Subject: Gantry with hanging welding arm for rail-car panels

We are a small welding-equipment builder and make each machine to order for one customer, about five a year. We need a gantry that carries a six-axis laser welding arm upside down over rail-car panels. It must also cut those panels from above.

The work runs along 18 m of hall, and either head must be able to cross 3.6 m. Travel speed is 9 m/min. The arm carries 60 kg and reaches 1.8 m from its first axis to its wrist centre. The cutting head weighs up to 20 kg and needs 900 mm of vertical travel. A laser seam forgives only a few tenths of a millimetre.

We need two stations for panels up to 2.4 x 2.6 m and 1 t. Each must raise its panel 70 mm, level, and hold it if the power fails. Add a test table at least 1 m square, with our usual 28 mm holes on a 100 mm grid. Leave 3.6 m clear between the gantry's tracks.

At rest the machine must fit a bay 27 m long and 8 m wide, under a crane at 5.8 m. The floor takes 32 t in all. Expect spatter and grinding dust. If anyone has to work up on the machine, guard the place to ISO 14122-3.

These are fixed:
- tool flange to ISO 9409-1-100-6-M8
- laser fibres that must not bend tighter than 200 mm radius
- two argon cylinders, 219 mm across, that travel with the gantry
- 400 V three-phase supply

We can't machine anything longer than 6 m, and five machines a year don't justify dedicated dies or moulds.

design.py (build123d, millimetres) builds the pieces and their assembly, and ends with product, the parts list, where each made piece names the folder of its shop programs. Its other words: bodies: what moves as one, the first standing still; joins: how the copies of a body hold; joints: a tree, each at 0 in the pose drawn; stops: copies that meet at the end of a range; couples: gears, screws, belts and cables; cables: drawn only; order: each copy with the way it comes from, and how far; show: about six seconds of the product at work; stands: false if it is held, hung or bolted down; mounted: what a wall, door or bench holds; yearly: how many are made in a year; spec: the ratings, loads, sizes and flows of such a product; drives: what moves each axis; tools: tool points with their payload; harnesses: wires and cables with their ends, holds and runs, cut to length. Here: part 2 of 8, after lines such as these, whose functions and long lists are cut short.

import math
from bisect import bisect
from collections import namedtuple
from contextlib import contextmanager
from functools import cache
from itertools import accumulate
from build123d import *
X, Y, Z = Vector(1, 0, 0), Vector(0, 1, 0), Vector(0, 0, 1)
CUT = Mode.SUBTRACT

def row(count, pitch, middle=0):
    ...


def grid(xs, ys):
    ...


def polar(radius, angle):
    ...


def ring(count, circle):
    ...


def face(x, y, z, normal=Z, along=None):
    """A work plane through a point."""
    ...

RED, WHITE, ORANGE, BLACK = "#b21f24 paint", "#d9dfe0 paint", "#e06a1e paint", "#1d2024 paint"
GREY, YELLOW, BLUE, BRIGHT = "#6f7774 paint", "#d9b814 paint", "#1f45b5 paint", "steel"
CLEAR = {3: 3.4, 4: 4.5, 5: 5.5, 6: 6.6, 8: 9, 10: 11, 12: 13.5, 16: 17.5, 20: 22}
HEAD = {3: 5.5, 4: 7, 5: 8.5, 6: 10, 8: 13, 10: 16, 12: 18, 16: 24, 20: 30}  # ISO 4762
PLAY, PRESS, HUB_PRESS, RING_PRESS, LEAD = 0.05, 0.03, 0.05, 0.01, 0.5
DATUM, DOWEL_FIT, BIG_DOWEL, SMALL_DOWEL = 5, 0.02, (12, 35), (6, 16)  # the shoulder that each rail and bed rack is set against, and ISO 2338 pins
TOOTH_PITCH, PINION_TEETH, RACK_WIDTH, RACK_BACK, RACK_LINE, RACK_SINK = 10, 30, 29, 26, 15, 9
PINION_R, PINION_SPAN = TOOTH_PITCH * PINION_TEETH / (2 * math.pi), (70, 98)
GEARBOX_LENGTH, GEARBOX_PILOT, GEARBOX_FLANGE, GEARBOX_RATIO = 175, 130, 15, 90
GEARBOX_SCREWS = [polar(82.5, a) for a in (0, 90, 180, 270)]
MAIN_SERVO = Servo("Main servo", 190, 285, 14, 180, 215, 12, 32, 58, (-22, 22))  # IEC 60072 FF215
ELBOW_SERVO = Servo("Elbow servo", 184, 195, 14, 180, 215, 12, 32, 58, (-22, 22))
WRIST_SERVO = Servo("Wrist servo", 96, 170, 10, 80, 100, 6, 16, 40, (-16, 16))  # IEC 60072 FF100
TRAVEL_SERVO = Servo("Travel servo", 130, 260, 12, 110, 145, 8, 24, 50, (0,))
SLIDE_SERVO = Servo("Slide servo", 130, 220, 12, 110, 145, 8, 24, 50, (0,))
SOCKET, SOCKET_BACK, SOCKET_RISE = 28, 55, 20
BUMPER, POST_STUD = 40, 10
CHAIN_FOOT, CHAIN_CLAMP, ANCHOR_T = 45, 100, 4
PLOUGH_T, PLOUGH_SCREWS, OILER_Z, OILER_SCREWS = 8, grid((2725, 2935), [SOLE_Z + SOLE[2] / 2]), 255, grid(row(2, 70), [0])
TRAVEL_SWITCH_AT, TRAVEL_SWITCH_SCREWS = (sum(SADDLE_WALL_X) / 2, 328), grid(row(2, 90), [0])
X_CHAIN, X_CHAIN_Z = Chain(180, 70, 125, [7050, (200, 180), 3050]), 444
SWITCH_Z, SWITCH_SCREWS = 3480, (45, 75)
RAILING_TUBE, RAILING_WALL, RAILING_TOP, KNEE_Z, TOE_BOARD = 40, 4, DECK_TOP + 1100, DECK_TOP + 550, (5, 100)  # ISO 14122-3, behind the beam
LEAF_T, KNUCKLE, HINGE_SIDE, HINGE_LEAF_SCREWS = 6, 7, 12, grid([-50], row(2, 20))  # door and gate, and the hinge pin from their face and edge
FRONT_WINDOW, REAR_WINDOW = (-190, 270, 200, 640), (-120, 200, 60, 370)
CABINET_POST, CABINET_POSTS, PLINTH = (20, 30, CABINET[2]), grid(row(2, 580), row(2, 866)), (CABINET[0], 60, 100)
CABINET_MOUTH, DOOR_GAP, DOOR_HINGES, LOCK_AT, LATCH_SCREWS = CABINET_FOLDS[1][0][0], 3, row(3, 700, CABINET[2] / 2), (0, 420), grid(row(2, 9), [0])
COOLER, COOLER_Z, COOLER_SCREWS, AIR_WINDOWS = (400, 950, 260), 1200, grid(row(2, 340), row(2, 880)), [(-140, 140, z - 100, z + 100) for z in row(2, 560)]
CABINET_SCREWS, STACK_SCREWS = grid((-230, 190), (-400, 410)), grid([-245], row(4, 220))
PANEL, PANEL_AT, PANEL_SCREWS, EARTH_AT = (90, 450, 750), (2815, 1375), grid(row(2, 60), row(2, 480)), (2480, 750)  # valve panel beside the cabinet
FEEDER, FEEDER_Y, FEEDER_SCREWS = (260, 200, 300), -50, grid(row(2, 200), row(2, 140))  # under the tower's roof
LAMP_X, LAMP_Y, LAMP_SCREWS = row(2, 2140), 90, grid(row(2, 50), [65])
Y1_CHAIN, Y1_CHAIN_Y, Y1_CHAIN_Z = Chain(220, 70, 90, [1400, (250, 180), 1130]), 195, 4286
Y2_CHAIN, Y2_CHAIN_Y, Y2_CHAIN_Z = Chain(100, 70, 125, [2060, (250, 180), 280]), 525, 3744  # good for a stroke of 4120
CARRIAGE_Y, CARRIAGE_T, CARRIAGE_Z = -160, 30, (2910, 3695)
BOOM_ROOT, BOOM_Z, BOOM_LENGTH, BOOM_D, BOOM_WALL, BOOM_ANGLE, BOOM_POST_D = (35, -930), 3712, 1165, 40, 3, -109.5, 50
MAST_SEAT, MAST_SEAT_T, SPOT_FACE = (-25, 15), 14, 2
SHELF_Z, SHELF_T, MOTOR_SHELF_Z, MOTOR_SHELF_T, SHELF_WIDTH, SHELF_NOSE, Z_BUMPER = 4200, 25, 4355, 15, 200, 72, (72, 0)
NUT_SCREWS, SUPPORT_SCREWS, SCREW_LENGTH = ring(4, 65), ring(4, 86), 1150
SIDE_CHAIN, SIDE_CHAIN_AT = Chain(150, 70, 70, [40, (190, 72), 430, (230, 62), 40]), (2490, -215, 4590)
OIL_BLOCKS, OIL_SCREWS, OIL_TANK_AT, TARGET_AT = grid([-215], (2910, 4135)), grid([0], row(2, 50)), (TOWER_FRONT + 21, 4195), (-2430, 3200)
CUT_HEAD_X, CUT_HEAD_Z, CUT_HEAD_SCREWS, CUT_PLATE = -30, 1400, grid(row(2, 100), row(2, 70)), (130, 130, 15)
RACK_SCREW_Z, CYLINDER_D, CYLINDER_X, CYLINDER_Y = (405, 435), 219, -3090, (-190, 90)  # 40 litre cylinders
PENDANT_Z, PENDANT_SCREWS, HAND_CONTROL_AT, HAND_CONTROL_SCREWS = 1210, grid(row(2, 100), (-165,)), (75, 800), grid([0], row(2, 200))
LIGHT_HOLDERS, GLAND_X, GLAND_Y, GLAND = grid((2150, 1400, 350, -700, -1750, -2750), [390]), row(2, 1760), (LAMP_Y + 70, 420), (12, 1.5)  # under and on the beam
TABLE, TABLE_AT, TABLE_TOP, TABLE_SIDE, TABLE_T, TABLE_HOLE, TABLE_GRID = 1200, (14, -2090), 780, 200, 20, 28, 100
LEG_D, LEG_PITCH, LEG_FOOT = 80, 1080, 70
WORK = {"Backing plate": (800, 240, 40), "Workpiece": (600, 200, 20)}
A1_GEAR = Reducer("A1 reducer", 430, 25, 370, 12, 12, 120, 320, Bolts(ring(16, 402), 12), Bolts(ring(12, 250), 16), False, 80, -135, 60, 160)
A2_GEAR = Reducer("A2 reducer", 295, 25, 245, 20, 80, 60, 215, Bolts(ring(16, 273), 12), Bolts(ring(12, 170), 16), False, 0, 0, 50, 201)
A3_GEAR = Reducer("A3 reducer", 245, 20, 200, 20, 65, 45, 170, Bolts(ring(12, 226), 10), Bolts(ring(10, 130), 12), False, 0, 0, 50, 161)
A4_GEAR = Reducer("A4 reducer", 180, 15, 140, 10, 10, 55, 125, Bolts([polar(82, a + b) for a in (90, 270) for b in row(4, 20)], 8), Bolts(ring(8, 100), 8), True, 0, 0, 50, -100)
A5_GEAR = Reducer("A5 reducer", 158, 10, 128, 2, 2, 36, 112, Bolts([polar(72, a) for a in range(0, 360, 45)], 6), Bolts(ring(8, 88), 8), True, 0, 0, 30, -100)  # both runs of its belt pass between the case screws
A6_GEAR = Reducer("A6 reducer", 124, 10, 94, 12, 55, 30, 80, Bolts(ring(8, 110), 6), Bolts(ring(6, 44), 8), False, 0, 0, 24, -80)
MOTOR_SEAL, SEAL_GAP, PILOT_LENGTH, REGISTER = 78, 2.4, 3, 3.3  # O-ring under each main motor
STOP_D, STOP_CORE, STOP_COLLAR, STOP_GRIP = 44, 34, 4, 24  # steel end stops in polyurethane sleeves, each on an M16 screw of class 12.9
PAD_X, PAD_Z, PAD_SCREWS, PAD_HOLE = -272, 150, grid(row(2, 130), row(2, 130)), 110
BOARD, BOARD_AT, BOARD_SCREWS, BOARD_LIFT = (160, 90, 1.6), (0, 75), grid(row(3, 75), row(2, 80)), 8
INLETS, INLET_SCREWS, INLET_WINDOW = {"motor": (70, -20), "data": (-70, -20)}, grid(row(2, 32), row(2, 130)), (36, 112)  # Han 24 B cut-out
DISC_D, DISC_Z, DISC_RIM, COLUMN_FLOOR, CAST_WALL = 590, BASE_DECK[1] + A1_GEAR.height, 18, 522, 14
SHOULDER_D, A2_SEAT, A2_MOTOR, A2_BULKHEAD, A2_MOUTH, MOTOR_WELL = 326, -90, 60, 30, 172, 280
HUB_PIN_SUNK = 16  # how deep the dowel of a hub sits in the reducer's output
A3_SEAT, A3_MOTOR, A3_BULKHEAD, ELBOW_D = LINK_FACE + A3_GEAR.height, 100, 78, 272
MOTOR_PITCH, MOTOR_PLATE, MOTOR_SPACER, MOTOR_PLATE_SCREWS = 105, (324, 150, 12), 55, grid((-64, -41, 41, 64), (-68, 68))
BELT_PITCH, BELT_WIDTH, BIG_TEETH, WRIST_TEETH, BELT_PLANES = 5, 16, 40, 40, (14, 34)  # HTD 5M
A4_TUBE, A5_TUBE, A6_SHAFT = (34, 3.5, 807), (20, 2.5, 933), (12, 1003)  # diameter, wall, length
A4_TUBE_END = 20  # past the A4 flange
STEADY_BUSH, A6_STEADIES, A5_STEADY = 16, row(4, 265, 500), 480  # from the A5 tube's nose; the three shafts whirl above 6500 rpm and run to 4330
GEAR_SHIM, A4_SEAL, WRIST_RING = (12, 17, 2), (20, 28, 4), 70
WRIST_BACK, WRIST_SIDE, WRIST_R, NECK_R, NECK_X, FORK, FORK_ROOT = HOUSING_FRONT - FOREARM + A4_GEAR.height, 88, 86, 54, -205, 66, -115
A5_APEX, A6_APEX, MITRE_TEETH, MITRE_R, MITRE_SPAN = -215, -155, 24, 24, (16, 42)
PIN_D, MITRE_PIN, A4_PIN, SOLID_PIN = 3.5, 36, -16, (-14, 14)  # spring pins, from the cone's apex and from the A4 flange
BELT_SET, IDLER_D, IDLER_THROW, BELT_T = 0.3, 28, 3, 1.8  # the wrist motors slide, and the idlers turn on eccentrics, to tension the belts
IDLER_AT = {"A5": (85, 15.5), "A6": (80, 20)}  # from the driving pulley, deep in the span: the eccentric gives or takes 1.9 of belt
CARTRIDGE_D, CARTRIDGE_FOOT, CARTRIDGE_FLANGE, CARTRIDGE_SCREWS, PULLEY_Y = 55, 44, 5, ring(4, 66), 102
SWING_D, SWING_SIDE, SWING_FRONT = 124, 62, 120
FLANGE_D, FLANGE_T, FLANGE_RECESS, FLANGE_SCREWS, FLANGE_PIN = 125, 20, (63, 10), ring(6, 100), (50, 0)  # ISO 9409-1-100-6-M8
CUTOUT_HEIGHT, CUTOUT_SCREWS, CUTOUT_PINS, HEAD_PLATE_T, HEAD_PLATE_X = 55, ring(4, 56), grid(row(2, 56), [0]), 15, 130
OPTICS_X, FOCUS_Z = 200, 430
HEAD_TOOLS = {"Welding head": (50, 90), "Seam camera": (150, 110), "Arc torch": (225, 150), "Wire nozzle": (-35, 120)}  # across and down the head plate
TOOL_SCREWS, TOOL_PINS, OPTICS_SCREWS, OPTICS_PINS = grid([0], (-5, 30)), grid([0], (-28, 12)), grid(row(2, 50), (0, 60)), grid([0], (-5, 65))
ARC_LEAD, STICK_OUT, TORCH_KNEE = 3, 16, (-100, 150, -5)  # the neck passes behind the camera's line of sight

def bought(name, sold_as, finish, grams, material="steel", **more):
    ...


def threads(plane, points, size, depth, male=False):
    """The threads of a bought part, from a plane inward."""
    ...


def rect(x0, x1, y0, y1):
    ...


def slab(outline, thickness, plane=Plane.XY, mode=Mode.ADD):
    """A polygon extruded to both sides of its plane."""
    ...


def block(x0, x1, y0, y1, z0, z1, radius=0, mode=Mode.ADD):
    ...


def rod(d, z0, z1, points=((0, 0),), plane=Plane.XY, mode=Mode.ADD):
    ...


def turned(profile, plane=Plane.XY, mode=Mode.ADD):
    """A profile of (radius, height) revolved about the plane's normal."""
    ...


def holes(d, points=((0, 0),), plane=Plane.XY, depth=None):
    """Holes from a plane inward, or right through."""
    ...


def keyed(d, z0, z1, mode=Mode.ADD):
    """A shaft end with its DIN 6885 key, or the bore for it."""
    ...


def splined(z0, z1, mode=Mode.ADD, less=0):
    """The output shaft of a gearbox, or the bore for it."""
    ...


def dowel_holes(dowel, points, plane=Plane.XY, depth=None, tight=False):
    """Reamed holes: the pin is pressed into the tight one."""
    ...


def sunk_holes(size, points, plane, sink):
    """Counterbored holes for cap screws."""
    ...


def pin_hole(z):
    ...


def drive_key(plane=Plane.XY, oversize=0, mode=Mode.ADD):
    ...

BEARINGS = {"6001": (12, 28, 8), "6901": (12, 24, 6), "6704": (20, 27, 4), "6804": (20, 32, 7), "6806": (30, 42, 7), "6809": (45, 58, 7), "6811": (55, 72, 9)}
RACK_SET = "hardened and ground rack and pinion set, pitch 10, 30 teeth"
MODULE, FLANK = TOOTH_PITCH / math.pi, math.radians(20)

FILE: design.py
@bought("Pinion", RACK_SET, BRIGHT, 1350)
def make_pinion():
    involute = lambda angle: math.tan(angle) - angle
    base = PINION_R * math.cos(FLANK)
    radii = [PINION_R + k * MODULE for k in (-1.25, -0.6, 0, 0.5, 1)]
    flank = [(r, math.degrees((TOOTH_PITCH / 4 - PLAY) / PINION_R + involute(FLANK) - involute(math.acos(min(base / r, 1))))) for r in radii]
    tooth = [(r, -a) for r, a in flank] + flank[::-1]
    with BuildPart() as part:
        slab([polar(r, 90 + 360 * k / PINION_TEETH + a) for k in range(PINION_TEETH) for r, a in tooth], PINION_SPAN[1] - PINION_SPAN[0], face(0, 0, sum(PINION_SPAN) / 2))
        splined(*PINION_SPAN, CUT, 2 * RING_PRESS)
    return part.part


PLANETARY = "low-backlash planetary gearbox size 140 with splined output, 90:1"


@bought("Gearbox case", PLANETARY, "#8c9296 paint", 11000, threads=threads(face(0, 0, -GEARBOX_LENGTH, -Z), ring(4, SLIDE_SERVO.circle), 8, 20))
def make_gearbox_case():
    with BuildPart() as part:
        rod(GEARBOX_PILOT - PLAY, -GEARBOX_LENGTH, 20)
        rod(185, -GEARBOX_FLANGE, 0)
        block(-65, 65, -65, 65, -GEARBOX_LENGTH, 20 - GEARBOX_LENGTH, 10)
        turned([(0, -175), (55, -175), (55, -171), (22, -171), (22, -120.05), (30.05, -120.05), (30.05, -99.95), (22, -99.95), (22, -90.05), (50.05, -90.05), (50.05, -9.95), (20.05, -9.95), (20.05, 20), (0, 20)], mode=CUT)
        holes(CLEAR[10], GEARBOX_SCREWS)
        holes(8, ring(4, SLIDE_SERVO.circle), face(0, 0, -GEARBOX_LENGTH, -Z), 20)
    return part.part


SHAFT_END = face(0, 0, PINION_SPAN[1] - 1)  # 1 short of the pinion, so that the washer clamps it


@bought("Gearbox carrier", PLANETARY, BRIGHT, 5000, threads=threads(SHAFT_END, [(0, 0)], 12, 28))
def make_gearbox_carrier():
    with BuildPart() as part:
        turned([(0, -60), (10.05, -60), (10.05, -90), (50, -90), (50, -10), (20, -10), (20, PINION_SPAN[0]), (0, PINION_SPAN[0])])
        splined(PINION_SPAN[0], SHAFT_END.origin.Z)
        holes(12, plane=SHAFT_END, depth=28)  # DIN 332 centre thread
    return part.part


@bought("Pinion washer", "large washer 13 x 37 x 3 to ISO 7093", "zinc steel", 22)
def make_pinion_washer():
    with BuildPart() as part:
        turned(rect(6.5, 18.5, 0, 3))
    return part.part


@bought("Rack oiler", "gas-driven drip oiler 60 ml on a bracket", "#d8d9a8 plastic", 160, "PA6")
def make_rack_oiler():
    with BuildPart() as part:
        block(-45, 45, -10, 30, 0, 4, 4)
        turned([(0, -22), (2, -22), (5, -4), (22, 4), (22, 50), (0, 50)], face(0, 0, 24, Y))
        holes(CLEAR[6], OILER_SCREWS)
    return part.part


@bought("Oil block", "oil metering block with nipple and two outlets", BLACK, 150, "aluminium")
def make_oil_block():
    with BuildPart() as part:
        block(-25, 25, -35, 35, 0, 4, 4)
        block(-25, 25, -17, 17, 4, 30, 3)
        rod(9, 30, 42, grid(row(2, 26), [0]))
        holes(CLEAR[6], OIL_SCREWS)
    return part.part


@bought("Oil tank", "oil tank 0.5 l on a hanger, with metered outlet", GREY, 650, "aluminium")
def make_oil_tank():
    with BuildPart() as part:
        block(-11, 11, -60, 35, 0, 4, 4)
        block(-55, 25, -155, -40, 0, 65, 8)
        holes(CLEAR[6], OIL_SCREWS)
    return part.part


@bought("Tracker nest", "self-adhesive drift nest for a laser tracker's reflector", "blackened steel", 60)
def make_tracker_nest():
    with BuildPart() as part:
        turned([(0, 0), (24, 0), (24, 4), (16, 7), (12, 7), (6, 3), (0, 3)])
    return part.part


@bought("Gearbox sun", PLANETARY, BRIGHT, 900)
def make_gearbox_sun():
    with BuildPart() as part:
        turned([(0, -165), (21, -165), (21, -120), (30, -120), (30, -100), (10, -100), (10, -61), (0, -61)])
        keyed(SLIDE_SERVO.shaft - RING_PRESS, -165, -123, CUT)
    return part.part


BALL_SCREW, SUPPORT = "ground ball screw 32 x 10 with flanged nut", "flanged support unit with paired angular-contact bearings, bore 25"
LOCK_SPAN = (62, 75)
LOCK_THREAD = {"d": 25, "pitch": 1.5, "from": [0, 0, LOCK_SPAN[1]], "to": [0, 0, LOCK_SPAN[0]]}


@bought("Ball screw", BALL_SCREW, BRIGHT, 7300, threads=[{**LOCK_THREAD, "male": True}])
def make_ball_screw():
    with BuildPart() as part:
        turned([(0, -SCREW_LENGTH), (16, -SCREW_LENGTH), (16, 0), (12.5, 0), (12.5, 75), (10, 75), (10, 110), (0, 110)])
    return part.part


@bought("Ball nut", BALL_SCREW, BRIGHT, 1100)
def make_ball_nut():
    with BuildPart() as part:
        turned([(16 + PLAY, -70), (25 - PLAY, -70), (25 - PLAY, 0), (40, 0), (40, 14), (16 + PLAY, 14)])
        holes(CLEAR[8], NUT_SCREWS)
    return part.part


@bought("Screw support", SUPPORT, "blackened steel", 1600)
def make_screw_support():
    with BuildPart() as part:
        turned([(20.05, 0), (34.95, 0), (34.95, SHELF_T - SPOT_FACE), (52, SHELF_T - SPOT_FACE), (52, 40), (34, 40), (34, 60), (20.05, 60), (20.05, 45.05), (26, 45.05), (26, 14.95), (20.05, 14.95)])
        holes(CLEAR[8], SUPPORT_SCREWS)
    return part.part


@bought("Screw support rings", SUPPORT, BRIGHT, 500)
def make_screw_support_rings():
    with BuildPart() as part:
        turned([(0, 0), (20, 0), (20, 15), (25, 15), (25, 45), (20, 45), (20, LOCK_SPAN[0]), (0, LOCK_SPAN[0])])
        holes(LOCK_THREAD["d"] - RING_PRESS)
    return part.part


@bought("Lock nut", "precision lock nut M25 x 1.5 with locking pads", "blackened steel", 70, threads=[{**LOCK_THREAD, "male": False}])
def make_lock_nut():
    with BuildPart() as part:
        turned(rect(LOCK_THREAD["d"] / 2, 19, *LOCK_SPAN))
        rod(5, *LOCK_SPAN, ring(4, 38), mode=CUT)  # for a hook spanner
    return part.part


@bought("Screw coupling", "bellows coupling with clamp hubs, 20 / 24 keyed, 30 N m", "aluminium", 350, "aluminium")
def make_screw_coupling():
    with BuildPart() as part:
        turned([(10, 0), (28, 0), (28, 24), (24, 24), (24, 46), (28, 46), (28, 70), (10, 70)])
        keyed(SLIDE_SERVO.shaft, 35, 70, CUT)
    return part.part


# ---------------------------------------------------------------- servo motors: flange face on z = 0, shaft toward +z
def servo_stator(servo):
    half, back, r = servo.square / 2, -servo.length, servo.shaft / 2 + 2 + PLAY
    corner = (servo.circle - HEAD[servo.screw] - 3) / math.sqrt(2) - half
    octagon = [(half, corner), (corner, half), (-corner, half), (-half, corner), (-half, -corner), (-corner, -half), (corner, -half), (half, -corner)]
    with BuildPart() as part:
        block(-half, half, -half, half, -servo.flange, 0, half / 4)
        rod(servo.pilot - PLAY, 0, PILOT_LENGTH)
        slab(octagon, servo.length - 30, face(0, 0, (back + 30) / 2))
        turned([(0, back), (0.7 * half, back), (0.85 * half, back + 10), (0.85 * half, back + 30), (0, back + 30)])
        for x in servo.sockets:
            block(x - SOCKET / 2, x + SOCKET / 2, 0, half + SOCKET_RISE + SOCKET / 2, back + SOCKET_BACK - SOCKET / 2, back + SOCKET_BACK + SOCKET / 2, 5)
        rod(2 * r, back + 6, 3, mode=CUT)
        rod(half + 1, back + 75 - PLAY, -25 + PLAY, mode=CUT)  # air gap
        rod(1.4 * half, back + 35, back + 65, mode=CUT)  # brake room
        rod(half, back + 8, back + 26, mode=CUT)  # resolver room
        holes(CLEAR[servo.screw], ring(4, servo.circle))
    return part.part


def servo_rotor(servo):
    with BuildPart() as part:
        rod(servo.shaft + 4, 7 - servo.length, 6)
        rod(servo.square / 2, 75 - servo.length, -25)
        keyed(servo.shaft, 6, servo.reach)
    return part.part


def servo_brake(servo):
    with BuildPart() as part:
        rod(0.7 * servo.square, 35 - servo.length, 65 - servo.length)
        holes(servo.shaft + 5, depth=servo.length)
    return part.part


def servo_feedback(servo):
    with BuildPart() as part:
        rod(servo.square / 2, 8 - servo.length, 26 - servo.length)
        holes(servo.shaft + 5, depth=servo.length)
    return part.part


MAIN_MOTOR = "AC servo motor 400 V 5 kW, 24 N m at stall, 3500 rpm with 24 V brake and resolver"
ELBOW_MOTOR = "AC servo motor 400 V 3.5 kW, 14 N m at stall, 3500 rpm with 24 V brake and resolver"
WRIST_MOTOR = "AC servo motor 400 V 1.3 kW, 4 N m at stall, 4500 rpm with 24 V brake and resolver"
TRAVEL_MOTOR = "AC servo motor 400 V 3 kW 9.5 N m 3000 rpm with 24 V brake and absolute encoder"
SLIDE_MOTOR = "AC servo motor 400 V 2 kW 7 N m 3000 rpm with 24 V brake and absolute encoder"


@bought("Main servo stator", MAIN_MOTOR, BLACK, 16500)
def make_main_servo_stator():
    return servo_stator(MAIN_SERVO)


@bought("Main servo rotor", MAIN_MOTOR, BRIGHT, 6000)
def make_main_servo_rotor():
    return servo_rotor(MAIN_SERVO)


@bought("Main servo brake", MAIN_MOTOR, BRIGHT, 2700)
def make_main_servo_brake():
    return servo_brake(MAIN_SERVO)


@bought("Main servo resolver", MAIN_MOTOR, "copper", 400)
def make_main_servo_resolver():
    return servo_feedback(MAIN_SERVO)


@bought("Elbow servo stator", ELBOW_MOTOR, BLACK, 11500)
def make_elbow_servo_stator():
    return servo_stator(ELBOW_SERVO)


@bought("Elbow servo rotor", ELBOW_MOTOR, BRIGHT, 4000)
def make_elbow_servo_rotor():
    return servo_rotor(ELBOW_SERVO)


@bought("Elbow servo brake", ELBOW_MOTOR, BRIGHT, 2300)
def make_elbow_servo_brake():
    return servo_brake(ELBOW_SERVO)


@bought("Elbow servo resolver", ELBOW_MOTOR, "copper", 400)
def make_elbow_servo_resolver():
    return servo_feedback(ELBOW_SERVO)


@bought("Wrist servo stator", WRIST_MOTOR, BLACK, 3400)
def make_wrist_servo_stator():
    return servo_stator(WRIST_SERVO)


@bought("Wrist servo rotor", WRIST_MOTOR, BRIGHT, 1000)
def make_wrist_servo_rotor():
    return servo_rotor(WRIST_SERVO)


@bought("Wrist servo brake", WRIST_MOTOR, BRIGHT, 500)
def make_wrist_servo_brake():
    return servo_brake(WRIST_SERVO)


@bought("Wrist servo resolver", WRIST_MOTOR, "copper", 150)
def make_wrist_servo_resolver():
    return servo_feedback(WRIST_SERVO)


@bought("Travel servo stator", TRAVEL_MOTOR, BLACK, 8500)
def make_travel_servo_stator():
    return servo_stator(TRAVEL_SERVO)


@bought("Travel servo rotor", TRAVEL_MOTOR, BRIGHT, 3200)
def make_travel_servo_rotor():
    return servo_rotor(TRAVEL_SERVO)


@bought("Travel servo brake", TRAVEL_MOTOR, BRIGHT, 1300)
def make_travel_servo_brake():
    return servo_brake(TRAVEL_SERVO)


@bought("Travel servo encoder", TRAVEL_MOTOR, "copper", 250)
def make_travel_servo_encoder():
    return servo_feedback(TRAVEL_SERVO)


@bought("Slide servo stator", SLIDE_MOTOR, BLACK, 6500)
def make_slide_servo_stator():
    return servo_stator(SLIDE_SERVO)


@bought("Slide servo rotor", SLIDE_MOTOR, BRIGHT, 2400)
def make_slide_servo_rotor():
    return servo_rotor(SLIDE_SERVO)


@bought("Slide servo brake", SLIDE_MOTOR, BRIGHT, 1300)
def make_slide_servo_brake():
    return servo_brake(SLIDE_SERVO)


@bought("Slide servo encoder", SLIDE_MOTOR, "copper", 250)
def make_slide_servo_encoder():
    return servo_feedback(SLIDE_SERVO)


# ---------------------------------------------------------------- arm reducers: flange on z = 0, output toward +z
def carrier_profile(gear, gap=0):
    """The output carrier with the ridge of its main bearing."""
    r, low = gear.output / 2 + gap, (40 if gear.hollow else 1 - gear.back) - gap
    ridge = (max(low, 0) + gear.height - 8) / 2
    return [(0, low), (r, low), (r, ridge - 6), (r + 4, ridge), (r, ridge + 6), (r, gear.height - LEAD), (r - LEAD, gear.height), (0, gear.height)]


def sleeve_profile(gear, start, gap=0):
    """The input gear or wave generator with the ridge of its bearing."""
    r, end = gear.sleeve / 2 + gap, 39.9 + 2 * gap if gear.hollow else gear.height - 15 + gap
    return [(0, start), (r, start), (r, 2), (r + 3, 6), (r, 10), (r, end), (0, end)]


def reducer_case(gear):
    r, tail = gear.body / 2 - PLAY / 2, gear.output / 2 + 3
    rear = [(0, -gear.back), (tail, -gear.back), (tail, -gear.spigot)] if gear.back > gear.spigot else [(0, -gear.spigot)]
    with BuildPart() as part:
        turned([*rear, (r - LEAD, -gear.spigot), (r, LEAD - gear.spigot), (r, 0), (gear.flange_d / 2, 0), (gear.flange_d / 2, gear.flange), (r, gear.flange), (r, gear.height - 8), (0, gear.height - 8)])
        turned(carrier_profile(gear, PLAY), mode=CUT)
        holes(gear.hollow or gear.output)
        if gear.hollow:
            turned(sleeve_profile(gear, -gear.back, PLAY), face(gear.offset, 0, 0), CUT)
        if gear.ratio > 0:
            turned(rect(gear.body / 2 + 1, gear.body / 2 + 5, 0, 2.4), mode=CUT)  # O-ring groove of the oil-filled units
        if gear is A6_GEAR:
            turned(rect(gear.body / 2 + 0.6, gear.body / 2 + 3.4, 0, 1.6), mode=CUT)  # it closes the oil room of the swing housing
        holes(CLEAR[gear.case_bolts.size], gear.case_bolts.points)
    return part.part


def hub_pin(gear):
    """The pilot centres a hub, and one dowel on the circle of the output screws clocks it."""
    return round(math.hypot(*gear.output_bolts.points[0])), 0


def reducer_output(gear):
    points, size = gear.output_bolts
    with BuildPart() as part:
        turned(carrier_profile(gear))
        holes(gear.hollow) if gear.hollow else turned(sleeve_profile(gear, -gear.back, PLAY), mode=CUT)
        if gear.through:
            holes(CLEAR[size], points)
            rod(HEAD[size] + 2, -gear.back, 8, points, mode=CUT)
        else:
            holes(size, points, face(0, 0, gear.height), 2 * size)
        if gear in (A2_GEAR, A3_GEAR):
            dowel_holes(BIG_DOWEL, [hub_pin(gear)], face(0, 0, gear.height), HUB_PIN_SUNK + 2, tight=True)
    return part.part


def output_threads(gear):
    return threads(face(0, 0, gear.height), *gear.output_bolts, 2 * gear.output_bolts.size)


def input_gear(gear, motor_face):
    """The input gear, bored for a motor whose flange lies motor_face behind the reducer's."""
    with BuildPart() as part:
        turned(sleeve_profile(gear, 8 - motor_face))
        keyed(MAIN_SERVO.shaft - RING_PRESS, 8 - motor_face, MAIN_SERVO.reach + 2 - motor_face, CUT)
    return part.part


def wave_generator(gear, stub):
    with BuildPart() as part:
        turned(sleeve_profile(gear, -gear.back))
        rod(12, -stub, 0)
    return part.part


A1_UNIT, A2_UNIT, A3_UNIT = "closed hollow cycloidal reducer size 320C with oil plugs, 160:1", "cycloidal reducer size 380N, 201:1", "cycloidal reducer size 200, 161:1"
A4_UNIT, A5_UNIT, A6_UNIT = "hollow strain wave reducer size 40, 100:1", "flat strain wave reducer size 40, 100:1", "sealed strain wave reducer size 32, 80:1"


@bought("A1 reducer case", A1_UNIT, BRIGHT, 33000)
def make_a1_reducer_case():
    return reducer_case(A1_GEAR)


@bought("A1 reducer output", A1_UNIT, BRIGHT, 38000, threads=output_threads(A1_GEAR))
def make_a1_reducer_output():
    return reducer_output(A1_GEAR)


@bought("A1 reducer input", A1_UNIT, BRIGHT, 1100)
def make_a1_reducer_input():
    return input_gear(A1_GEAR, COLUMN_FLOOR - DISC_Z)


@bought("A2 reducer case", A2_UNIT, BRIGHT, 12000)
def make_a2_reducer_case():
    return reducer_case(A2_GEAR)


@bought("A2 reducer output", A2_UNIT, BRIGHT, 30000, threads=output_threads(A2_GEAR))
def make_a2_reducer_output():
    return reducer_output(A2_GEAR)


@bought("A2 reducer input", A2_UNIT, BRIGHT, 2400)
def make_a2_reducer_input():
    return input_gear(A2_GEAR, A2_MOTOR - A2_SEAT)


@bought("A3 reducer case", A3_UNIT, BRIGHT, 7000)
def make_a3_reducer_case():
    return reducer_case(A3_GEAR)


@bought("A3 reducer output", A3_UNIT, BRIGHT, 15000, threads=output_threads(A3_GEAR))
def make_a3_reducer_output():
    return reducer_output(A3_GEAR)


@bought("A3 reducer input", A3_UNIT, BRIGHT, 3000)
def make_a3_reducer_input():
    return input_gear(A3_GEAR, A3_MOTOR - A3_SEAT)


@bought("A4 reducer case", A4_UNIT, ORANGE, 2200)
def make_a4_reducer_case():
    return reducer_case(A4_GEAR)


@bought("A4 reducer output", A4_UNIT, BRIGHT, 3200)
def make_a4_reducer_output():
    with BuildPart() as part:
        add(reducer_output(A4_GEAR))
        holes(A4_SEAL[1])
        holes(BEARINGS["6804"][1] - RING_PRESS, plane=face(0, 0, A4_GEAR.height), depth=BEARINGS["6804"][2])
    return part.part


@bought("A4 reducer input", A4_UNIT, BRIGHT, 400)
def make_a4_reducer_input():
    with BuildPart() as part:
        turned(sleeve_profile(A4_GEAR, A4_PIN - 6))
        holes(29)
        rod(A4_TUBE[0] - HUB_PRESS, A4_PIN - 6, A4_TUBE_END, mode=CUT)
        pin_hole(A4_PIN)
    return part.part


@bought("A5 reducer case", A5_UNIT, BRIGHT, 1100)
def make_a5_reducer_case():
    return reducer_case(A5_GEAR)


@bought("A5 reducer output", A5_UNIT, BRIGHT, 2000)
def make_a5_reducer_output():
    return reducer_output(A5_GEAR)


@bought("A5 reducer input", A5_UNIT, BRIGHT, 150)
def make_a5_reducer_input():
    return wave_generator(A5_GEAR, PULLEY_Y + BELT_WIDTH - WRIST_SIDE - A5_GEAR.flange)


@bought("A6 reducer case", A6_UNIT, ORANGE, 1000)
def make_a6_reducer_case():
    return reducer_case(A6_GEAR)


@bought("A6 reducer output", A6_UNIT, BRIGHT, 2000, threads=output_threads(A6_GEAR))
def make_a6_reducer_output():
    return reducer_output(A6_GEAR)


@bought("A6 reducer input", A6_UNIT, BRIGHT, 280)
def make_a6_reducer_input():
    with BuildPart() as part:
        add(wave_generator(A6_GEAR, SWING_FRONT - MITRE_SPAN[0]))
        pin_hole(MITRE_PIN - SWING_FRONT)
    return part.part


# ---------------------------------------------------------------- wrist transmission
def pulley_r(teeth):
    return teeth * BELT_PITCH / (2 * math.pi) - 0.57


def belt_grooves(teeth):
    with BuildSketch() as sketch:
        with PolarLocations(pulley_r(teeth) + 0.5, teeth):
            SlotCenterToCenter(2, 3)
    extrude(sketch.sketch, BELT_WIDTH, mode=CUT)


def belt(teeth, centres):
    with BuildPart() as part:
        with BuildSketch(face(centres / 2, 0, 0.5)):
            SlotCenterToCenter(centres, 2 * (pulley_r(teeth) + BELT_T))
            SlotCenterToCenter(centres, 2 * pulley_r(teeth) + PLAY, mode=CUT)
        extrude(amount=BELT_WIDTH - 1)
    return part.part


def idled_outline(centres, idler, offset):
    """The outline round both wrist pulleys and under the idler, at an offset from the pulleys' teeth."""
    (a, h), big, small = idler, pulley_r(WRIST_TEETH) + offset, IDLER_D / 2 + BELT_T - offset
    dips = [math.degrees(math.asin((big + small) / math.hypot(run, h)) - math.atan2(h, run)) for run in (a, centres - a)]
    first, last = Vector(polar(big, 90 - dips[0])), Vector(polar(big, 90 + dips[1])) + (centres, 0)
    on, off = Vector(polar(small, 270 - dips[0])) + idler, Vector(polar(small, 270 + dips[1])) + idler
    with BuildSketch(face(0, 0, 0.5)) as sketch:
        with BuildLine():
            Line(first, on)
            ThreePointArc(on, (a, h - small), off)
            Line(off, last)
            ThreePointArc(last, (centres + big, 0), (centres, -big))
            Line((centres, -big), (0, -big))
            ThreePointArc((0, -big), (-big, 0), first)
        make_face()
    return sketch.sketch


def idled_belt(centres, idler):
    with BuildPart() as part:
        extrude(idled_outline(centres, idler, BELT_T), BELT_WIDTH - 1, dir=Z)
        extrude(idled_outline(centres, idler, PLAY / 2), BELT_WIDTH - 1, dir=Z, mode=CUT)
    return part.part


@bought("Motor belt", "toothed belt HTD 410-5M-15", "black rubber", 25, "rubber CR")
def make_motor_belt():
    return belt(BIG_TEETH, MOTOR_PITCH)


@bought("A5 belt", "toothed belt HTD 640-5M-15", "black rubber", 38, "rubber CR")
def make_a5_belt():
    return idled_belt(-A5_APEX, IDLER_AT["A5"])


@bought("A6 belt", "toothed belt HTD 520-5M-15", "black rubber", 31, "rubber CR")
def make_a6_belt():
    return idled_belt(-A6_APEX, IDLER_AT["A6"])


def pulley_flanges(teeth):
    for z in (0, BELT_WIDTH - 0.4):
        rod(2 * pulley_r(teeth) + 5, z, z + 0.4)


@bought("Motor pulley", "flanged toothed pulley HTD 40-5M-15, bore 16 with keyway", "aluminium", 150, "aluminium")
def make_motor_pulley():
    with BuildPart() as part:
        rod(2 * pulley_r(BIG_TEETH), 0, BELT_WIDTH)
        belt_grooves(BIG_TEETH)
        pulley_flanges(BIG_TEETH)
        rod(36, BELT_WIDTH, 36)
        keyed(WRIST_SERVO.shaft - RING_PRESS, 0, 36, CUT)
    return part.part

@bought("Wrist pulley", "flanged toothed pulley HTD 40-5M-15 with taper clamp bush, bore 12", "aluminium", 145, "aluminium")
def make_wrist_pulley():
    with BuildPart() as part:
        rod(2 * pulley_r(WRIST_TEETH), 0, BELT_WIDTH)
        belt_grooves(WRIST_TEETH)
        pulley_flanges(WRIST_TEETH)
        holes(12)
    return part.part


IDLER, IDLER_Z, IDLER_GRIP = "ball-bearing belt idler 28 mm on an eccentric bush with hexagon, for an M6 screw", PULLEY_Y - WRIST_SIDE, 18


def idler_journal(gap=0):
    return [(r + gap, IDLER_Z + z) for r, z in ((10, -1), (10, 6), (11, 8), (10, 10), (10, BELT_WIDTH))] + [(0, IDLER_Z + BELT_WIDTH), (0, IDLER_Z - 1)]


@bought("Idler stud", IDLER, BRIGHT, 70)
def make_idler_stud():
    with BuildPart() as part:
        slab(ring(6, 25.4), IDLER_Z - 1, face(0, 0, (IDLER_Z - 1) / 2))
        turned(idler_journal())
        sunk_holes(6, [(IDLER_THROW, 0)], face(0, 0, IDLER_Z + BELT_WIDTH), IDLER_Z + BELT_WIDTH - IDLER_GRIP)
    return part.part


@bought("Idler roller", IDLER, BRIGHT, 35)
def make_idler_roller():
    with BuildPart() as part:
        rod(IDLER_D, IDLER_Z, IDLER_Z + BELT_WIDTH)
        turned(idler_journal(PLAY), mode=CUT)
    return part.part


@bought("Drive key", "low parallel key 5 x 3 x 16 to DIN 6885-3", BRIGHT, 2)
def make_drive_key():
    with BuildPart() as part:
        drive_key(oversize=2 * RING_PRESS)
    return part.part


def mitre_gear(bore):
    """Module 2; the cone's apex is the origin."""
    slope, toe = math.sqrt(0.5), 0.72
    cone = lambda height, scale=1: (scale * (MITRE_R + height * slope), scale * (MITRE_R - height * slope))
    flank = [(1.95, -3), (1.75, -1), (1.47, 0), (1.08, 1), (0.6, 2)]
    tooth = flank + [(-t, h) for t, h in reversed(flank)]
    ends = [Face(Wire.make_polygon([(cone(h, s)[0], s * t, cone(h, s)[1]) for t, h in tooth])) for s in (toe + 0.01, 0.99)]
    with BuildPart() as part:
        turned([(bore / 2, MITRE_SPAN[0]), (12, MITRE_SPAN[0]), (12, cone(-5, toe)[1]), cone(-5, toe), cone(-2.5, toe), cone(-2.5), cone(-7), (15, cone(-7)[1]), (15, MITRE_SPAN[1]), (bore / 2, MITRE_SPAN[1])])
        one = loft(ends, ruled=True, mode=Mode.PRIVATE)
        with PolarLocations(0, MITRE_TEETH):
            add(one)
        pin_hole(MITRE_PIN)
    return part.part


@bought("Mitre gear", "hardened mitre gear module 2, 24 teeth, shrink-fit bore 12", BRIGHT, 170)
def make_mitre_gear():
    return mitre_gear(12 - PRESS)


@bought("Hollow mitre gear", "hardened mitre gear module 2, 24 teeth, shrink-fit bore 20", BRIGHT, 130)
def make_hollow_mitre_gear():
    return mitre_gear(A5_TUBE[0] - HUB_PRESS)


@bought("Cable bush", "rubber cable bush for a 110 mm hole", "black rubber", 60, "rubber NBR")
def make_cable_bush():
    r = PAD_HOLE / 2 + PLAY
    with BuildPart() as part:
        turned([(r - 3, -30), (r - 1, -30), (r, -28), (r, 0), (r + 6, 0), (r + 6, 3), (r - 1, 3), (r - 3, 1)])
    return part.part


@bought("Cable gland", "cable gland M12 x 1.5 for 3 to 6.5 mm", "black plastic", 3, "PA6", threads=[{**threads(Plane.XY, [(0, 0)], GLAND[0], 15, male=True)[0], "pitch": GLAND[1]}])
def make_cable_gland():
    with BuildPart() as part:
        turned([(0, -15), (GLAND[0] / 2, -15), (GLAND[0] / 2, 0), (7, 0), (7, 15), (5, 19), (0, 19)])
        slab(ring(6, 17.3), 5, face(0, 0, 2.5))
        holes(6)
    return part.part


@bought("Boom plug", "ribbed plug for 40 x 3 tube", "black plastic", 8, "PA6")
def make_boom_plug():
    r = BOOM_D / 2 - BOOM_WALL + PRESS
    with BuildPart() as part:
        turned([(0, 0), (r - 2, 0), (r - 2, -12), (r - 1, -12), (r, -10), (r, 0), (BOOM_D / 2, 0), (BOOM_D / 2, 2), (BOOM_D / 2 - 3, 5), (0, 5)])
    return part.part


@bought("Steady bush", "oil-filled sintered bronze bush 12 x 15 x 16 to ISO 2795", "bronze", 7, "sintered bronze")
def make_steady_bush():
    with BuildPart() as part:
        turned(rect((A6_SHAFT[0] + PLAY) / 2, (A5_TUBE[0] - PLAY) / 2 - A5_TUBE[1], 0, STEADY_BUSH))
    return part.part


CLIP_GROOVE = (21.25, 31, 1.85)  # radius, height and width on the A4 pulley's hub, DIN 471 45


@bought("Circlip", "retaining ring 45 x 1.75 to DIN 471", "blackened steel", 7, "spring steel", flexible=True)
def make_circlip():
    with BuildPart() as part:
        turned(rect(CLIP_GROOVE[0], 25, 0, 1.75))
        block(0, 26, -2, 2, 0, 2, mode=CUT)
    return part.part


@bought("Stop sleeve", "polyurethane buffer sleeve 34 x 44 x 36", "black rubber", 27, "TPU")
def make_stop_sleeve():
    with BuildPart() as part:
        turned(rect(STOP_CORE / 2 - PRESS, STOP_D / 2, STOP_COLLAR, BUMPER))
    return part.part


@bought("Toggle washer", "large washer 17 x 50 x 3 to ISO 7093", "zinc steel", 41)
def make_toggle_washer():
    with BuildPart() as part:
        turned(rect(8.5, 25, 0, 3))
    return part.part


@bought("Wrist buffer", "rubber buffer 16 x 8 with M5 stud", "black rubber", 5, "rubber NBR", threads=threads(Plane.XY, [(0, 0)], 5, 8, male=True))
def make_wrist_buffer():
    with BuildPart() as part:
        turned([(0, -8), (2.5, -8), (2.5, 0), (8, 0), (8, 8), (0, 8)])
    return part.part


@bought("Shaft coupling", "bellows coupling with clamp hubs, 12 / 16 keyed, 10 N m", "aluminium", 80, "aluminium")
def make_shaft_coupling():
    with BuildPart() as part:
        turned([(6, 0), (16, 0), (16, 16), (14, 16), (14, 29), (16, 29), (16, 45), (6, 45)])
        keyed(WRIST_SERVO.shaft, 0, 22, CUT)
    return part.part


@bought("Flange pin", "ISO2338 8x16", BRIGHT, 6)
def make_flange_pin():
    with BuildPart() as part:
        rod(8, 0, 16)
        chamfer(part.edges().filter_by(GeomType.CIRCLE), 0.8)
    return part.part


@bought("Board pillar", "brass pillar M3 x 8, male and female", "brass", 2, "brass", threads=threads(Plane.XY, [(0, 0)], 3, 4, male=True) + threads(face(0, 0, BOARD_LIFT), [(0, 0)], 3, 6))
def make_board_pillar():
    with BuildPart() as part:
        slab(ring(6, 6.3), BOARD_LIFT, face(0, 0, BOARD_LIFT / 2))
        rod(3, -4, 0)
        holes(3, plane=face(0, 0, BOARD_LIFT), depth=6)
    return part.part


@bought("Base socket", "heavy-duty bulkhead connector size 24 B with modular inserts", "#c5cbc8 paint", 420, "aluminium")
def make_base_socket():
    with BuildPart() as part:
        block(-22, 22, -70, 70, 0, 4, 4)
        block(-22, 22, -60, 60, 4, 30, 6)
        block(-17, 17, -54, 54, -12, 0, 2)
        block(-28, 28, -48, 48, 14, 22, 3)  # locking levers
        holes(CLEAR[4], INLET_SCREWS)
    return part.part


# ---------------------------------------------------------------- energy chains
def chain_pivots(chain):
    """The link pivots in the XZ plane: the chain leaves the origin toward -x and bends downward."""
    lengths = [part if not isinstance(part, tuple) else part[0] * math.radians(part[1]) for part in chain.path]
    count, pivots = round(sum(lengths) / chain.pitch), []
    for k in range(count + 1):
        left, x, z, heading = k * sum(lengths) / count, 0, 0, math.pi
        for part, length in zip(chain.path, lengths):
            step = min(left, length)
            if isinstance(part, tuple):
                turn = heading + step / part[0]
                x, z, heading = x + part[0] * (math.sin(turn) - math.sin(heading)), z - part[0] * (math.cos(turn) - math.cos(heading)), turn
            else:
                x, z = x + step * math.cos(heading), z + step * math.sin(heading)
            left -= step
        pivots.append(Vector(x, z))
    return pivots


def energy_chain(chain):
    """Two link bands, stays on the inside of the bend, and the foot of the carried end."""
    pivots, half, high = chain_pivots(chain), chain.width / 2, chain.height / 2
    links = [(Location((a + b) / 2, math.degrees(math.atan2((b - a).Y, (b - a).X))), (b - a).length) for a, b in zip(pivots, pivots[1:])]
    edge = lambda side: [tuple((at * Pos(u * (length / 2 - 17), side * v)).position)[:2] for at, length in links for u, v in ((-1, high), (1, high), (length / (length - 34), high - 6))]
    with BuildPart() as part:
        with BuildSketch(Plane.XZ.offset(half - 10), Plane.XZ.offset(-half)):
            Polygon(*edge(-1), *edge(1)[::-1], align=None)
            with Locations(*pivots[1:-1]):
                Circle(9, mode=CUT)
        extrude(amount=10)
        with BuildSketch(Plane.XZ):
            with Locations(*[at * Pos(0, high - 3.2) for at, _ in links]):
                Rectangle(0.6 * chain.pitch, 6)
        extrude(amount=half - 5, both=True)
        block(-30, CHAIN_FOOT + 15, -half, half, -high, 6 - high)
        holes(CLEAR[6], chain_screws(chain), face(0, 0, 6 - high), 6)
    return part.part


def chain_screws(chain):
    return grid([CHAIN_FOOT], row(2, chain.width - 40))


def fixed_end(chain):
    """Where the anchored end lies on its floor, from the carried end."""
    upper, (radius, _), lower = chain.path
    return Vector(lower - upper, 0, -2 * radius - chain.height / 2 - 1)


def anchor_screws(chain):
    return grid([-CHAIN_FOOT], row(2, chain.width - 56))


def chain_anchor(chain):
    """The bracket that takes the last link, inside its bands."""
    half = chain.width / 2 - 10.5
    with BuildPart() as part:
        block(-2 * CHAIN_FOOT, 0, -half, half, 0, 60)
        block(-2 * CHAIN_FOOT, 0, ANCHOR_T - half, half - ANCHOR_T, ANCHOR_T, 60, mode=CUT)
        holes(CLEAR[6], anchor_screws(chain))
    return part.part


@bought("X chain anchor", "fixed-end bracket for energy chain 180 x 70", "zinc steel", 560)
def make_x_chain_anchor():
    return chain_anchor(X_CHAIN)


@bought("Arm chain anchor", "fixed-end bracket for energy chain 220 x 70", "zinc steel", 650)
def make_arm_chain_anchor():
    return chain_anchor(Y1_CHAIN)


@bought("Ram chain anchor", "fixed-end bracket for energy chain 100 x 70", "zinc steel", 400)
def make_ram_chain_anchor():
    return chain_anchor(Y2_CHAIN)


@bought("X chain", "energy chain 180 x 70 with gliding stays, R200, 10.7 m", "black plastic", 24000, "PA6")
def make_x_chain():
    return energy_chain(X_CHAIN)


@bought("Arm chain", "energy chain 220 x 70, R250, 3.3 m", "black plastic", 8000, "PA6")
def make_arm_chain():
    return energy_chain(Y1_CHAIN)


@bought("Ram chain", "energy chain 100 x 70, R250, 3.1 m", "black plastic", 6200, "PA6")
def make_ram_chain():
    return energy_chain(Y2_CHAIN)


@bought("Side chain", "energy chain 150 x 70, R190, 1 m", "black plastic", 2100, "PA6")
def make_side_chain():
    return energy_chain(SIDE_CHAIN)


# ---------------------------------------------------------------- process heads: back face on z = 0, the beam leaves toward +y
TOOL_SEAT = face(0, 0, 0, -Z, -X)
TOOL_THREADS = threads(TOOL_SEAT, TOOL_SCREWS, 6, 12)
OPTICS_OUT = OPTICS_X - HEAD_PLATE_X - HEAD_PLATE_T


def aimed(name, start, short, lead=0):
    """A plane that looks from a point of a tool at the weld pool, and the length that stops short of it."""
    across, down = HEAD_TOOLS[name]
    way = Vector(HEAD_TOOLS["Welding head"][0] + lead - across, FOCUS_Z - down, OPTICS_OUT) - Vector(*start)
    return Plane(start, z_dir=way), way.length - short


def tool_holes(screws=TOOL_SCREWS, pins=TOOL_PINS):
    holes(6, screws, TOOL_SEAT, 12)
    dowel_holes(SMALL_DOWEL, pins, TOOL_SEAT, 10, tight=True)


def setting_knobs(side):
    """The lockable micrometer screws of a holder's slides, which set the tip on the laser's spot."""
    rod(14, 0, 12, grid([0], (-22, 22)), face(0, 0, 60))
    rod(14, 0, 12, plane=face(side, 0, 35, math.copysign(1, side) * X))


@bought("Collision cut-out", "robot collision sensor, ISO 9409-1-100 flange", "black anodised aluminium", 1400, "aluminium", threads=threads(face(0, 0, CUTOUT_HEIGHT), CUTOUT_SCREWS, 8, 18))
def make_collision_cut_out():
    with BuildPart() as part:
        turned([(0, -1.5), (31.47, -1.5), (31.47, 0), (FLANGE_D / 2, 0), (FLANGE_D / 2, 12), (42, 12), (42, 44), (38, 48), (38, CUTOUT_HEIGHT), (0, CUTOUT_HEIGHT)])
        holes(CLEAR[8], FLANGE_SCREWS)
        holes(8 + PLAY, [FLANGE_PIN])
        holes(8, CUTOUT_SCREWS, face(0, 0, CUTOUT_HEIGHT), 18)
        dowel_holes(SMALL_DOWEL, CUTOUT_PINS, face(0, 0, CUTOUT_HEIGHT), 10, tight=True)
    return part.part


@bought("Welding head", "fibre laser welding head 6 kW with QBH socket, collimator, f300 lens, cover glass and cross jet", "aluminium", 6500, "aluminium", threads=threads(TOOL_SEAT, OPTICS_SCREWS, 6, 12))
def make_welding_head():
    beam = face(0, 0, OPTICS_OUT, Y)
    with BuildPart() as part:
        block(-40, 40, -70, 90, 0, OPTICS_OUT + 40, 6)
        block(-30, 30, -330, -70, OPTICS_OUT - 30, OPTICS_OUT + 30)
        turned([(0, -650), (9, -650), (9, -560), (13, -555), (13, -490), (22, -480), (22, -430), (33, -420), (33, -365), (36, -365), (36, -345), (28, -345), (28, -330), (0, -330)], beam)
        turned([(0, 90), (36, 90), (36, 125), (39, 125), (39, 145), (30, 150), (30, 175), (24, 175), (24, 160), (0, 160)], beam)
        block(-32, 32, 90, 225, OPTICS_OUT - 48, OPTICS_OUT - 34)  # cross jet
        block(-32, 32, 195, 225, OPTICS_OUT - 34, OPTICS_OUT - 20)
        tool_holes(OPTICS_SCREWS, OPTICS_PINS)
    return part.part


@bought("Seam camera", "laser seam tracking camera 24 V with slide", "#b9bfb8 paint", 2200, "aluminium", threads=TOOL_THREADS)
def make_seam_camera():
    with BuildPart() as part:
        slab([(-42, -80), (-22, -105), (22, -105), (42, -80), (42, 70), (20, 100), (-42, 100)], 70, face(0, 0, 35))
        block(-40, 10, 0, 200, 30, 85, 8)
        tool_holes()
    return part.part


@bought("Arc torch", "water-cooled MIG machine torch 350 A in a holder with three lockable slides of 10 mm", "black plastic", 1500, "brass", threads=TOOL_THREADS)
def make_arc_torch():
    root = Vector(0, 130, 35)
    aim, reach = aimed("Arc torch", TORCH_KNEE, STICK_OUT, ARC_LEAD)
    with BuildPart() as part:
        block(-24, 24, -40, 40, 0, 60, 5)
        setting_knobs(24)
        rod(38, -80, root.Y, plane=face(0, 0, root.Z, Y))
        for centre, radius in ((root, 21), (aim.origin, 13)):
            with Locations(centre):
                Sphere(radius)
        rod(21, 0, (aim.origin - root).length, plane=Plane(root, z_dir=aim.origin - root))
        turned([(0, 0), (11, 0), (11, reach - 70), (13, reach - 70), (13, reach - 25), (8, reach), (0, reach)], aim)
        tool_holes()
    return part.part


@bought("Wire nozzle", "filler wire and shielding gas nozzle in a holder with three lockable slides of 10 mm", "brass", 700, "brass", threads=TOOL_THREADS)
def make_wire_nozzle():
    aim, reach = aimed("Wire nozzle", (0, 170, 40), 18)
    with BuildPart() as part:
        block(-18, 18, -70, 45, 0, 60, 5)
        setting_knobs(-18)
        rod(15, -110, 170, plane=face(0, 0, 40, Y))
        block(-14, 14, 156, 184, 26, 54, 4)
        turned([(0, 0), (6, 0), (6, reach - 70), (11, reach - 66), (11, reach - 12), (5, reach), (0, reach)], aim)
        tool_holes()
    return part.part


@bought("Cutting head", "fibre laser cutting head with QBH socket, collimator, f200 lens, cover glass and height sensor", "aluminium", 5500, "aluminium")
def make_cutting_head():
    with BuildPart() as part:
        block(-65, 65, -50, 50, 0, 10, 8)
        block(-38, 38, -40, 110, 10, 110, 6)
        block(-58, 58, 110, 235, 10, 125, 10)
        block(58, 100, 50, 250, 20, 90, 6)  # height sensor amplifier
        turned([(0, -200), (9, -200), (9, -130), (15, -125), (15, -80), (30, -70), (30, 235), (50, 235), (50, 265), (30, 280), (6, 320), (0, 320)], face(0, 0, 70, Y))
        holes(CLEAR[8], CUT_HEAD_SCREWS)
    return part.part


# ---------------------------------------------------------------- electrical units and equipment
MAIN_SWITCH = face(-140, -445, 560, -Y)


@bought("Main switch handle", "lockable rotary handle for a main switch, M20 barrel", "#c0281e plastic", 90, "PA6", threads=threads(Plane.XY, [(0, 0)], 20, 15, male=True))
def make_main_switch_handle():
    with BuildPart() as part:
        turned([(0, -15), (10, -15), (10, 0), (33, 0), (33, 18), (0, 18)])
        block(-7, 7, -30, 30, 18, 40, 5)
    return part.part


@bought("Drive stack", "eleven-axis servo drive stack 400 V 32 A with main switch, fuses, safety contactors, brake and wire feed outputs, fans, 24 V 20 A supply and water-cooled fibre beam switch", GREY, 120000,
        threads=threads(MAIN_SWITCH, [(0, 0)], 20, 20))
def make_drive_stack():
    with BuildPart() as part:
        block(-270, 280, -370, 370, 0, 5)
        block(-200, 280, -370, 370, 5, 660)
        for (x0, x1, z0, z1), (y0, y1) in ((FRONT_WINDOW, (-445, -370)), (REAR_WINDOW, (370, 445))):
            block(x0 - 4, x1 + 4, y0, y1, z0 - 4, z1 + 4)  # socket panel
        for y in row(6, 120):
            block(-40, 280, y - 55, y + 55, 660, 1300)
        holes(20, plane=MAIN_SWITCH, depth=20)
        holes(CLEAR[6], STACK_SCREWS)
    return part.part


@bought("Cabinet cooler", "wall-mounted enclosure cooling unit 400 V, 1.5 kW of cooling, IP54 with gasket and thermostat", WHITE, 41000, threads=threads(face(0, 0, 0, -Z), COOLER_SCREWS, 8, 18))
def make_cabinet_cooler():
    w, h, d = COOLER
    with BuildPart() as part:
        block(-w / 2, w / 2, -h / 2, h / 2, 0, d, 15)
        for x0, x1, y0, y1 in AIR_WINDOWS:
            block(x0, x1, y0, y1, 0, 40, mode=CUT)  # the cabinet's air comes in above and leaves below
            for y in row(7, 30, (y0 + y1) / 2):
                block(x0, x1, y - 5, y + 5, d - 10, d, mode=CUT)  # louvres for the hall's air
        holes(8, COOLER_SCREWS, face(0, 0, 0, -Z), 18)
    return part.part


LOCK, LATCH_DEPTH = "enclosure lock with swing handle that snaps home", LEAF_T + DOOR_GAP + CABINET_POST[0]
LATCH_SEAT = face(0, 0, -LATCH_DEPTH, -Z)


@bought("Door lock", LOCK, "black plastic", 150, "zinc", threads=threads(Plane.XY, [(0, 0)], 20, 12, male=True))
def make_door_lock():
    with BuildPart() as part:
        block(-20, 20, -70, 70, 0, 8, 12)
        rod(20, -12, 0)
        holes(12.1)
    return part.part


@bought("Door handle", LOCK, "black plastic", 130, "zinc", threads=threads(LATCH_SEAT, LATCH_SCREWS, 4, 10))
def make_door_handle():
    with BuildPart() as part:
        block(-14, 14, -64, 64, 8.1, 22, 10)
        rod(12, -13, 9)
        rod(17, -LATCH_DEPTH, -12.1)
        holes(4, LATCH_SCREWS, LATCH_SEAT, 10)
    return part.part


DOOR_HINGE, GATE_HINGE = "corner hinge 80 with 90 degree stop", "self-closing corner hinge 80 with 90 degree stop"
DOOR_REACH, GATE_REACH = KNUCKLE + LEAF_T + DOOR_GAP + CABINET_POST[0] / 2, KNUCKLE + LEAF_T + RAILING_TUBE / 2


def hinge_screws(reach):
    return grid([reach], row(2, 50))


def hinge_base(reach):
    """The pin is the z axis; the door lies toward -y and opens toward -x."""
    with BuildPart() as part:
        rod(2 * KNUCKLE, -40, 40)
        block(0, KNUCKLE, -HINGE_SIDE, 0, -40, 40)
        block(0, reach + 10, -HINGE_SIDE, 5 - HINGE_SIDE, -40, 40)
        block(-22, 0, LEAF_T - KNUCKLE, 4, -40, 40)  # stop
        block(-KNUCKLE - 1, KNUCKLE + 1, -HINGE_SIDE, KNUCKLE + 1, -20, 20, mode=CUT)
        rod(6, -20, 20)
        holes(CLEAR[6], hinge_screws(reach), Plane.XZ)
    return part.part


def hinge_leaf():
    with BuildPart() as part:
        rod(2 * KNUCKLE, -19.95, 19.95)
        block(KNUCKLE - LEAF_T, KNUCKLE, -62, 0, -19.95, 19.95)
        holes(6.1)
        holes(CLEAR[6], HINGE_LEAF_SCREWS, Plane.YZ)
    return part.part


@bought("Door hinge", DOOR_HINGE, "zinc steel", 220)
def make_door_hinge():
    return hinge_base(DOOR_REACH)


@bought("Door hinge leaf", DOOR_HINGE, "zinc steel", 120)
def make_door_hinge_leaf():
    return hinge_leaf()


@bought("Gate hinge", GATE_HINGE, "zinc steel", 250)
def make_gate_hinge():
    return hinge_base(GATE_REACH)


@bought("Gate hinge leaf", GATE_HINGE, "zinc steel", 120)
def make_gate_hinge_leaf():
    return hinge_leaf()


@bought("Gate switch", "inductive safety switch 24 V with flange and two safe outputs", BLACK, 60, "PA6")
def make_gate_switch():
    with BuildPart() as part:
        rod(12, 1 - RAILING_TUBE, 0)
        block(-12, 12, -35, 35, 0, 4, 4)
        block(-12, 12, -15, 15, 4, 20, 3)
        holes(CLEAR[6], hinge_screws(0))
    return part.part


@bought("Work lamp", "LED work lamp 24 V 40 W with bracket", "#e8ecee paint", 1600, "aluminium")
def make_work_lamp():
    with BuildPart() as part:
        block(-38, 38, -18, 80, -5, 0, 5)
        rod(22, -90, -5)
        with BuildSketch(face(0, 0, -80).rotated((-20, 0, 0))):
            RectangleRounded(90, 70, 15)
        with BuildSketch(face(0, -25, -148).rotated((-20, 0, 0))):
            RectangleRounded(180, 140, 20)
        loft()
        holes(CLEAR[8], LAMP_SCREWS, depth=5)
    return part.part


@bought("Stack light", "three-tier stack light 24 V on a pole", "#d8d9a8 plastic", 700, "PC", threads=threads(Plane.XY, [(0, 0)], 16, 30, male=True))
def make_stack_light():
    tiers = [p for z in (490, 580, 670) for p in ((35, z), (35, z + 84), (32, z + 84), (32, z + 90))]
    with BuildPart() as part:
        turned([(0, -30), (8, -30), (8, 0), (12, 0), (12, 430), (32, 445), (32, 490), *tiers, (0, 765)])
    return part.part


@bought("Light nut", "ISO4032 M16", "zinc steel", 35)
def make_light_nut():
    with BuildPart() as part:
        with BuildSketch():
            RegularPolygon(12, 6, major_radius=False)
        extrude(amount=14.8)
        holes(16)
    return part.part


OVERTRAVEL = "optical distance switch 24 V, 50 to 500 mm, two safe outputs"  # each is set to trip 20 before the buffer is met


@bought("Travel switch", f"{OVERTRAVEL}, on a foot", "#3a4044 paint", 250, "zinc")
def make_travel_switch():
    with BuildPart() as part:
        block(-57, 57, -22, 22, 0, 5, 4)
        block(-30, 30, -22, 22, 5, 50, 6)
        rod(20, 50, 53)  # the lens looks at the buffer stand
        holes(CLEAR[6], TRAVEL_SWITCH_SCREWS)
    return part.part


@bought("Limit switch", f"{OVERTRAVEL}, on an arm", "#3a4044 paint", 400, "zinc")
def make_limit_switch():
    with BuildPart() as part:
        block(-165, 90, -22, 22, 0, 5, 4)
        block(-165, -10, -32, 32, 5, 50, 6)
        rod(20, -3, 0, [(CARRIAGE_Y + CARRIAGE_T / 2, 0)])  # the lens looks at the edge of the carriage plate
        holes(CLEAR[6], grid(SWITCH_SCREWS, [0]))
    return part.part


@bought("Pendant", "teach pendant 24 V with stop button, enabling switch and cradle", "#c9cdd2 plastic", 1500, "PC")
def make_pendant():
    with BuildPart() as part:
        block(-70, 70, -180, 100, 0, 5, 10)
        block(-120, 120, -125, 115, 5, 70, 40)
        block(-30, 80, 100, 185, 5, 80, 20)
        block(-95, 70, -100, 85, 67, 70, 6, CUT)  # screen
        rod(36, 80, 105, [(45, 150)])  # stop button
        holes(CLEAR[6], PENDANT_SCREWS)
    return part.part


@bought("Hand control", "handwheel control 24 V with stop button and cradle", "black plastic", 600, "PC")
def make_hand_control():
    with BuildPart() as part:
        block(-20, 20, -112, 112, 0, 5, 8)
        block(-40, 40, -88, 88, 5, 50, 22)
        rod(58, 50, 68, [(0, 35)])
        rod(26, 50, 66, [(0, -50)])
        holes(CLEAR[6], HAND_CONTROL_SCREWS)
    return part.part


CYLINDER_NECK, GAS_OUTLET = 1300, face(0, 120, 1370, Y)


def cylinder_body():
    r = CYLINDER_D / 2
    with BuildSketch(Plane.XZ) as sketch:
        with BuildLine():
            Polyline((45, CYLINDER_NECK), (0, CYLINDER_NECK), (0, 0), (r, 0), (r, 1200))
            RadiusArc((r, 1200), (45, CYLINDER_NECK), -r)
        make_face()
        with Locations(*grid([r], (395, 1185))):
            Circle(12)  # bumper rings
    revolve(sketch.sketch)


@bought("Spare cylinder", "argon cylinder 40 litre with cap", "#33383a paint", 58000)
def make_spare_cylinder():
    with BuildPart() as part:
        cylinder_body()
        rod(90, CYLINDER_NECK, 1470)
        fillet(part.edges().sort_by(Axis.Z)[-1], 40)
    return part.part


@bought("Gas cylinder", "argon cylinder 40 litre with hand valve and regulator, 200 to 4 bar", "#33383a paint", 59000)
def make_gas_cylinder():
    with BuildPart() as part:
        cylinder_body()
        turned([(0, CYLINDER_NECK), (20, CYLINDER_NECK), (20, 1420), (8, 1430), (8, 1450), (32, 1450), (32, 1470), (0, 1470)])
        turned([(0, -120), (12, -120), (12, -75), (28, -75), (28, -20), (6, -20), (6, 0), (0, 0)], GAS_OUTLET)
    return part.part


@bought("Valve panel", "valve panel 24 V with solenoid valves for argon, cross-jet air and cutting gas, water flow switches and a weld current bushing", GREY, 22000)
def make_valve_panel():
    x, y = PANEL[0] / 2, PANEL[1] / 2
    with BuildPart() as part:
        block(-x, x, -y - 30, y + 30, 0, 5, 6)
        block(-x, x, -y, y, 5, PANEL[2], 6)
        holes(CLEAR[6], PANEL_SCREWS)
    return part.part


@bought("Wire feeder", "twin wire feeder 24 V with two 5 kg spools and hose package sockets", GREY, 18000, threads=threads(Plane.XY, FEEDER_SCREWS, 8, 14))
def make_wire_feeder():
    with BuildPart() as part:
        block(-FEEDER[0] / 2, FEEDER[0] / 2, -FEEDER[1] / 2, FEEDER[1] / 2, -FEEDER[2], 0, 15)
        holes(8, FEEDER_SCREWS, depth=14)
    return part.part


@bought("Earth stud", "earth stud M8 with collar and locking nut", "brass", 30, "brass", threads=threads(Plane.XY, [(0, 0)], 8, 8, male=True))
def make_earth_stud():
    with BuildPart() as part:
        rod(8, -8, 22)
        slab(ring(6, 22), 8, face(0, 0, 4))
        slab(ring(6, 15), 8, face(0, 0, 13.5))
    return part.part


@bought("Table foot", "levelling foot M20, 80 across", "blackened steel", 600, threads=threads(face(0, 0, LEG_FOOT + 30), [(0, 0)], 20, 30, male=True))
def make_table_foot():
    with BuildPart() as part:
        turned([(0, 0), (40, 0), (40, 10), (12, 28), (12, 50), (28, 62), (28, LEG_FOOT), (10, LEG_FOOT), (10, LEG_FOOT + 30), (0, LEG_FOOT + 30)])
    return part.part


@bought("Table clamp", "screw clamp for 28 mm table holes", "#6e1820 paint", 1900)
def make_table_clamp():
    work = sum(size[2] for size in WORK.values())
    with BuildPart() as part:
        rod(TABLE_HOLE, -60, 130)
        block(-20, 118, -18, 18, 85, 115, 15)
        turned([(0, work), (18, work), (18, work + 12), (8, work + 16), (8, 185), (15, 190), (15, 310), (10, 318), (0, 318)], face(100, 0, 0))
    return part.part


@bought("Table pin", "locating pin 28 x 250 for table holes", "blackened steel", 1250)
def make_table_pin():
    with BuildPart() as part:
        turned([(0, -250), (TABLE_HOLE / 2 - 2, -250), (TABLE_HOLE / 2, -246), (TABLE_HOLE / 2, 0), (20, 0), (20, 6), (0, 6)])
    return part.part


JACK = "self-locking worm lead screw jack 25 kN, Tr 40 x 7, 1 mm a turn, with hollow worm and head plate"
BEVEL_BOX = "bevel gearbox 1:1 with hollow shafts, in pairs of opposite rotation"  # two face each other on one shaft, and all four jacks must rise together
LIFT_MOTOR = "hollow-shaft gear motor 400 V 0.55 kW, 140 rpm, 35 N m, with limit switches"
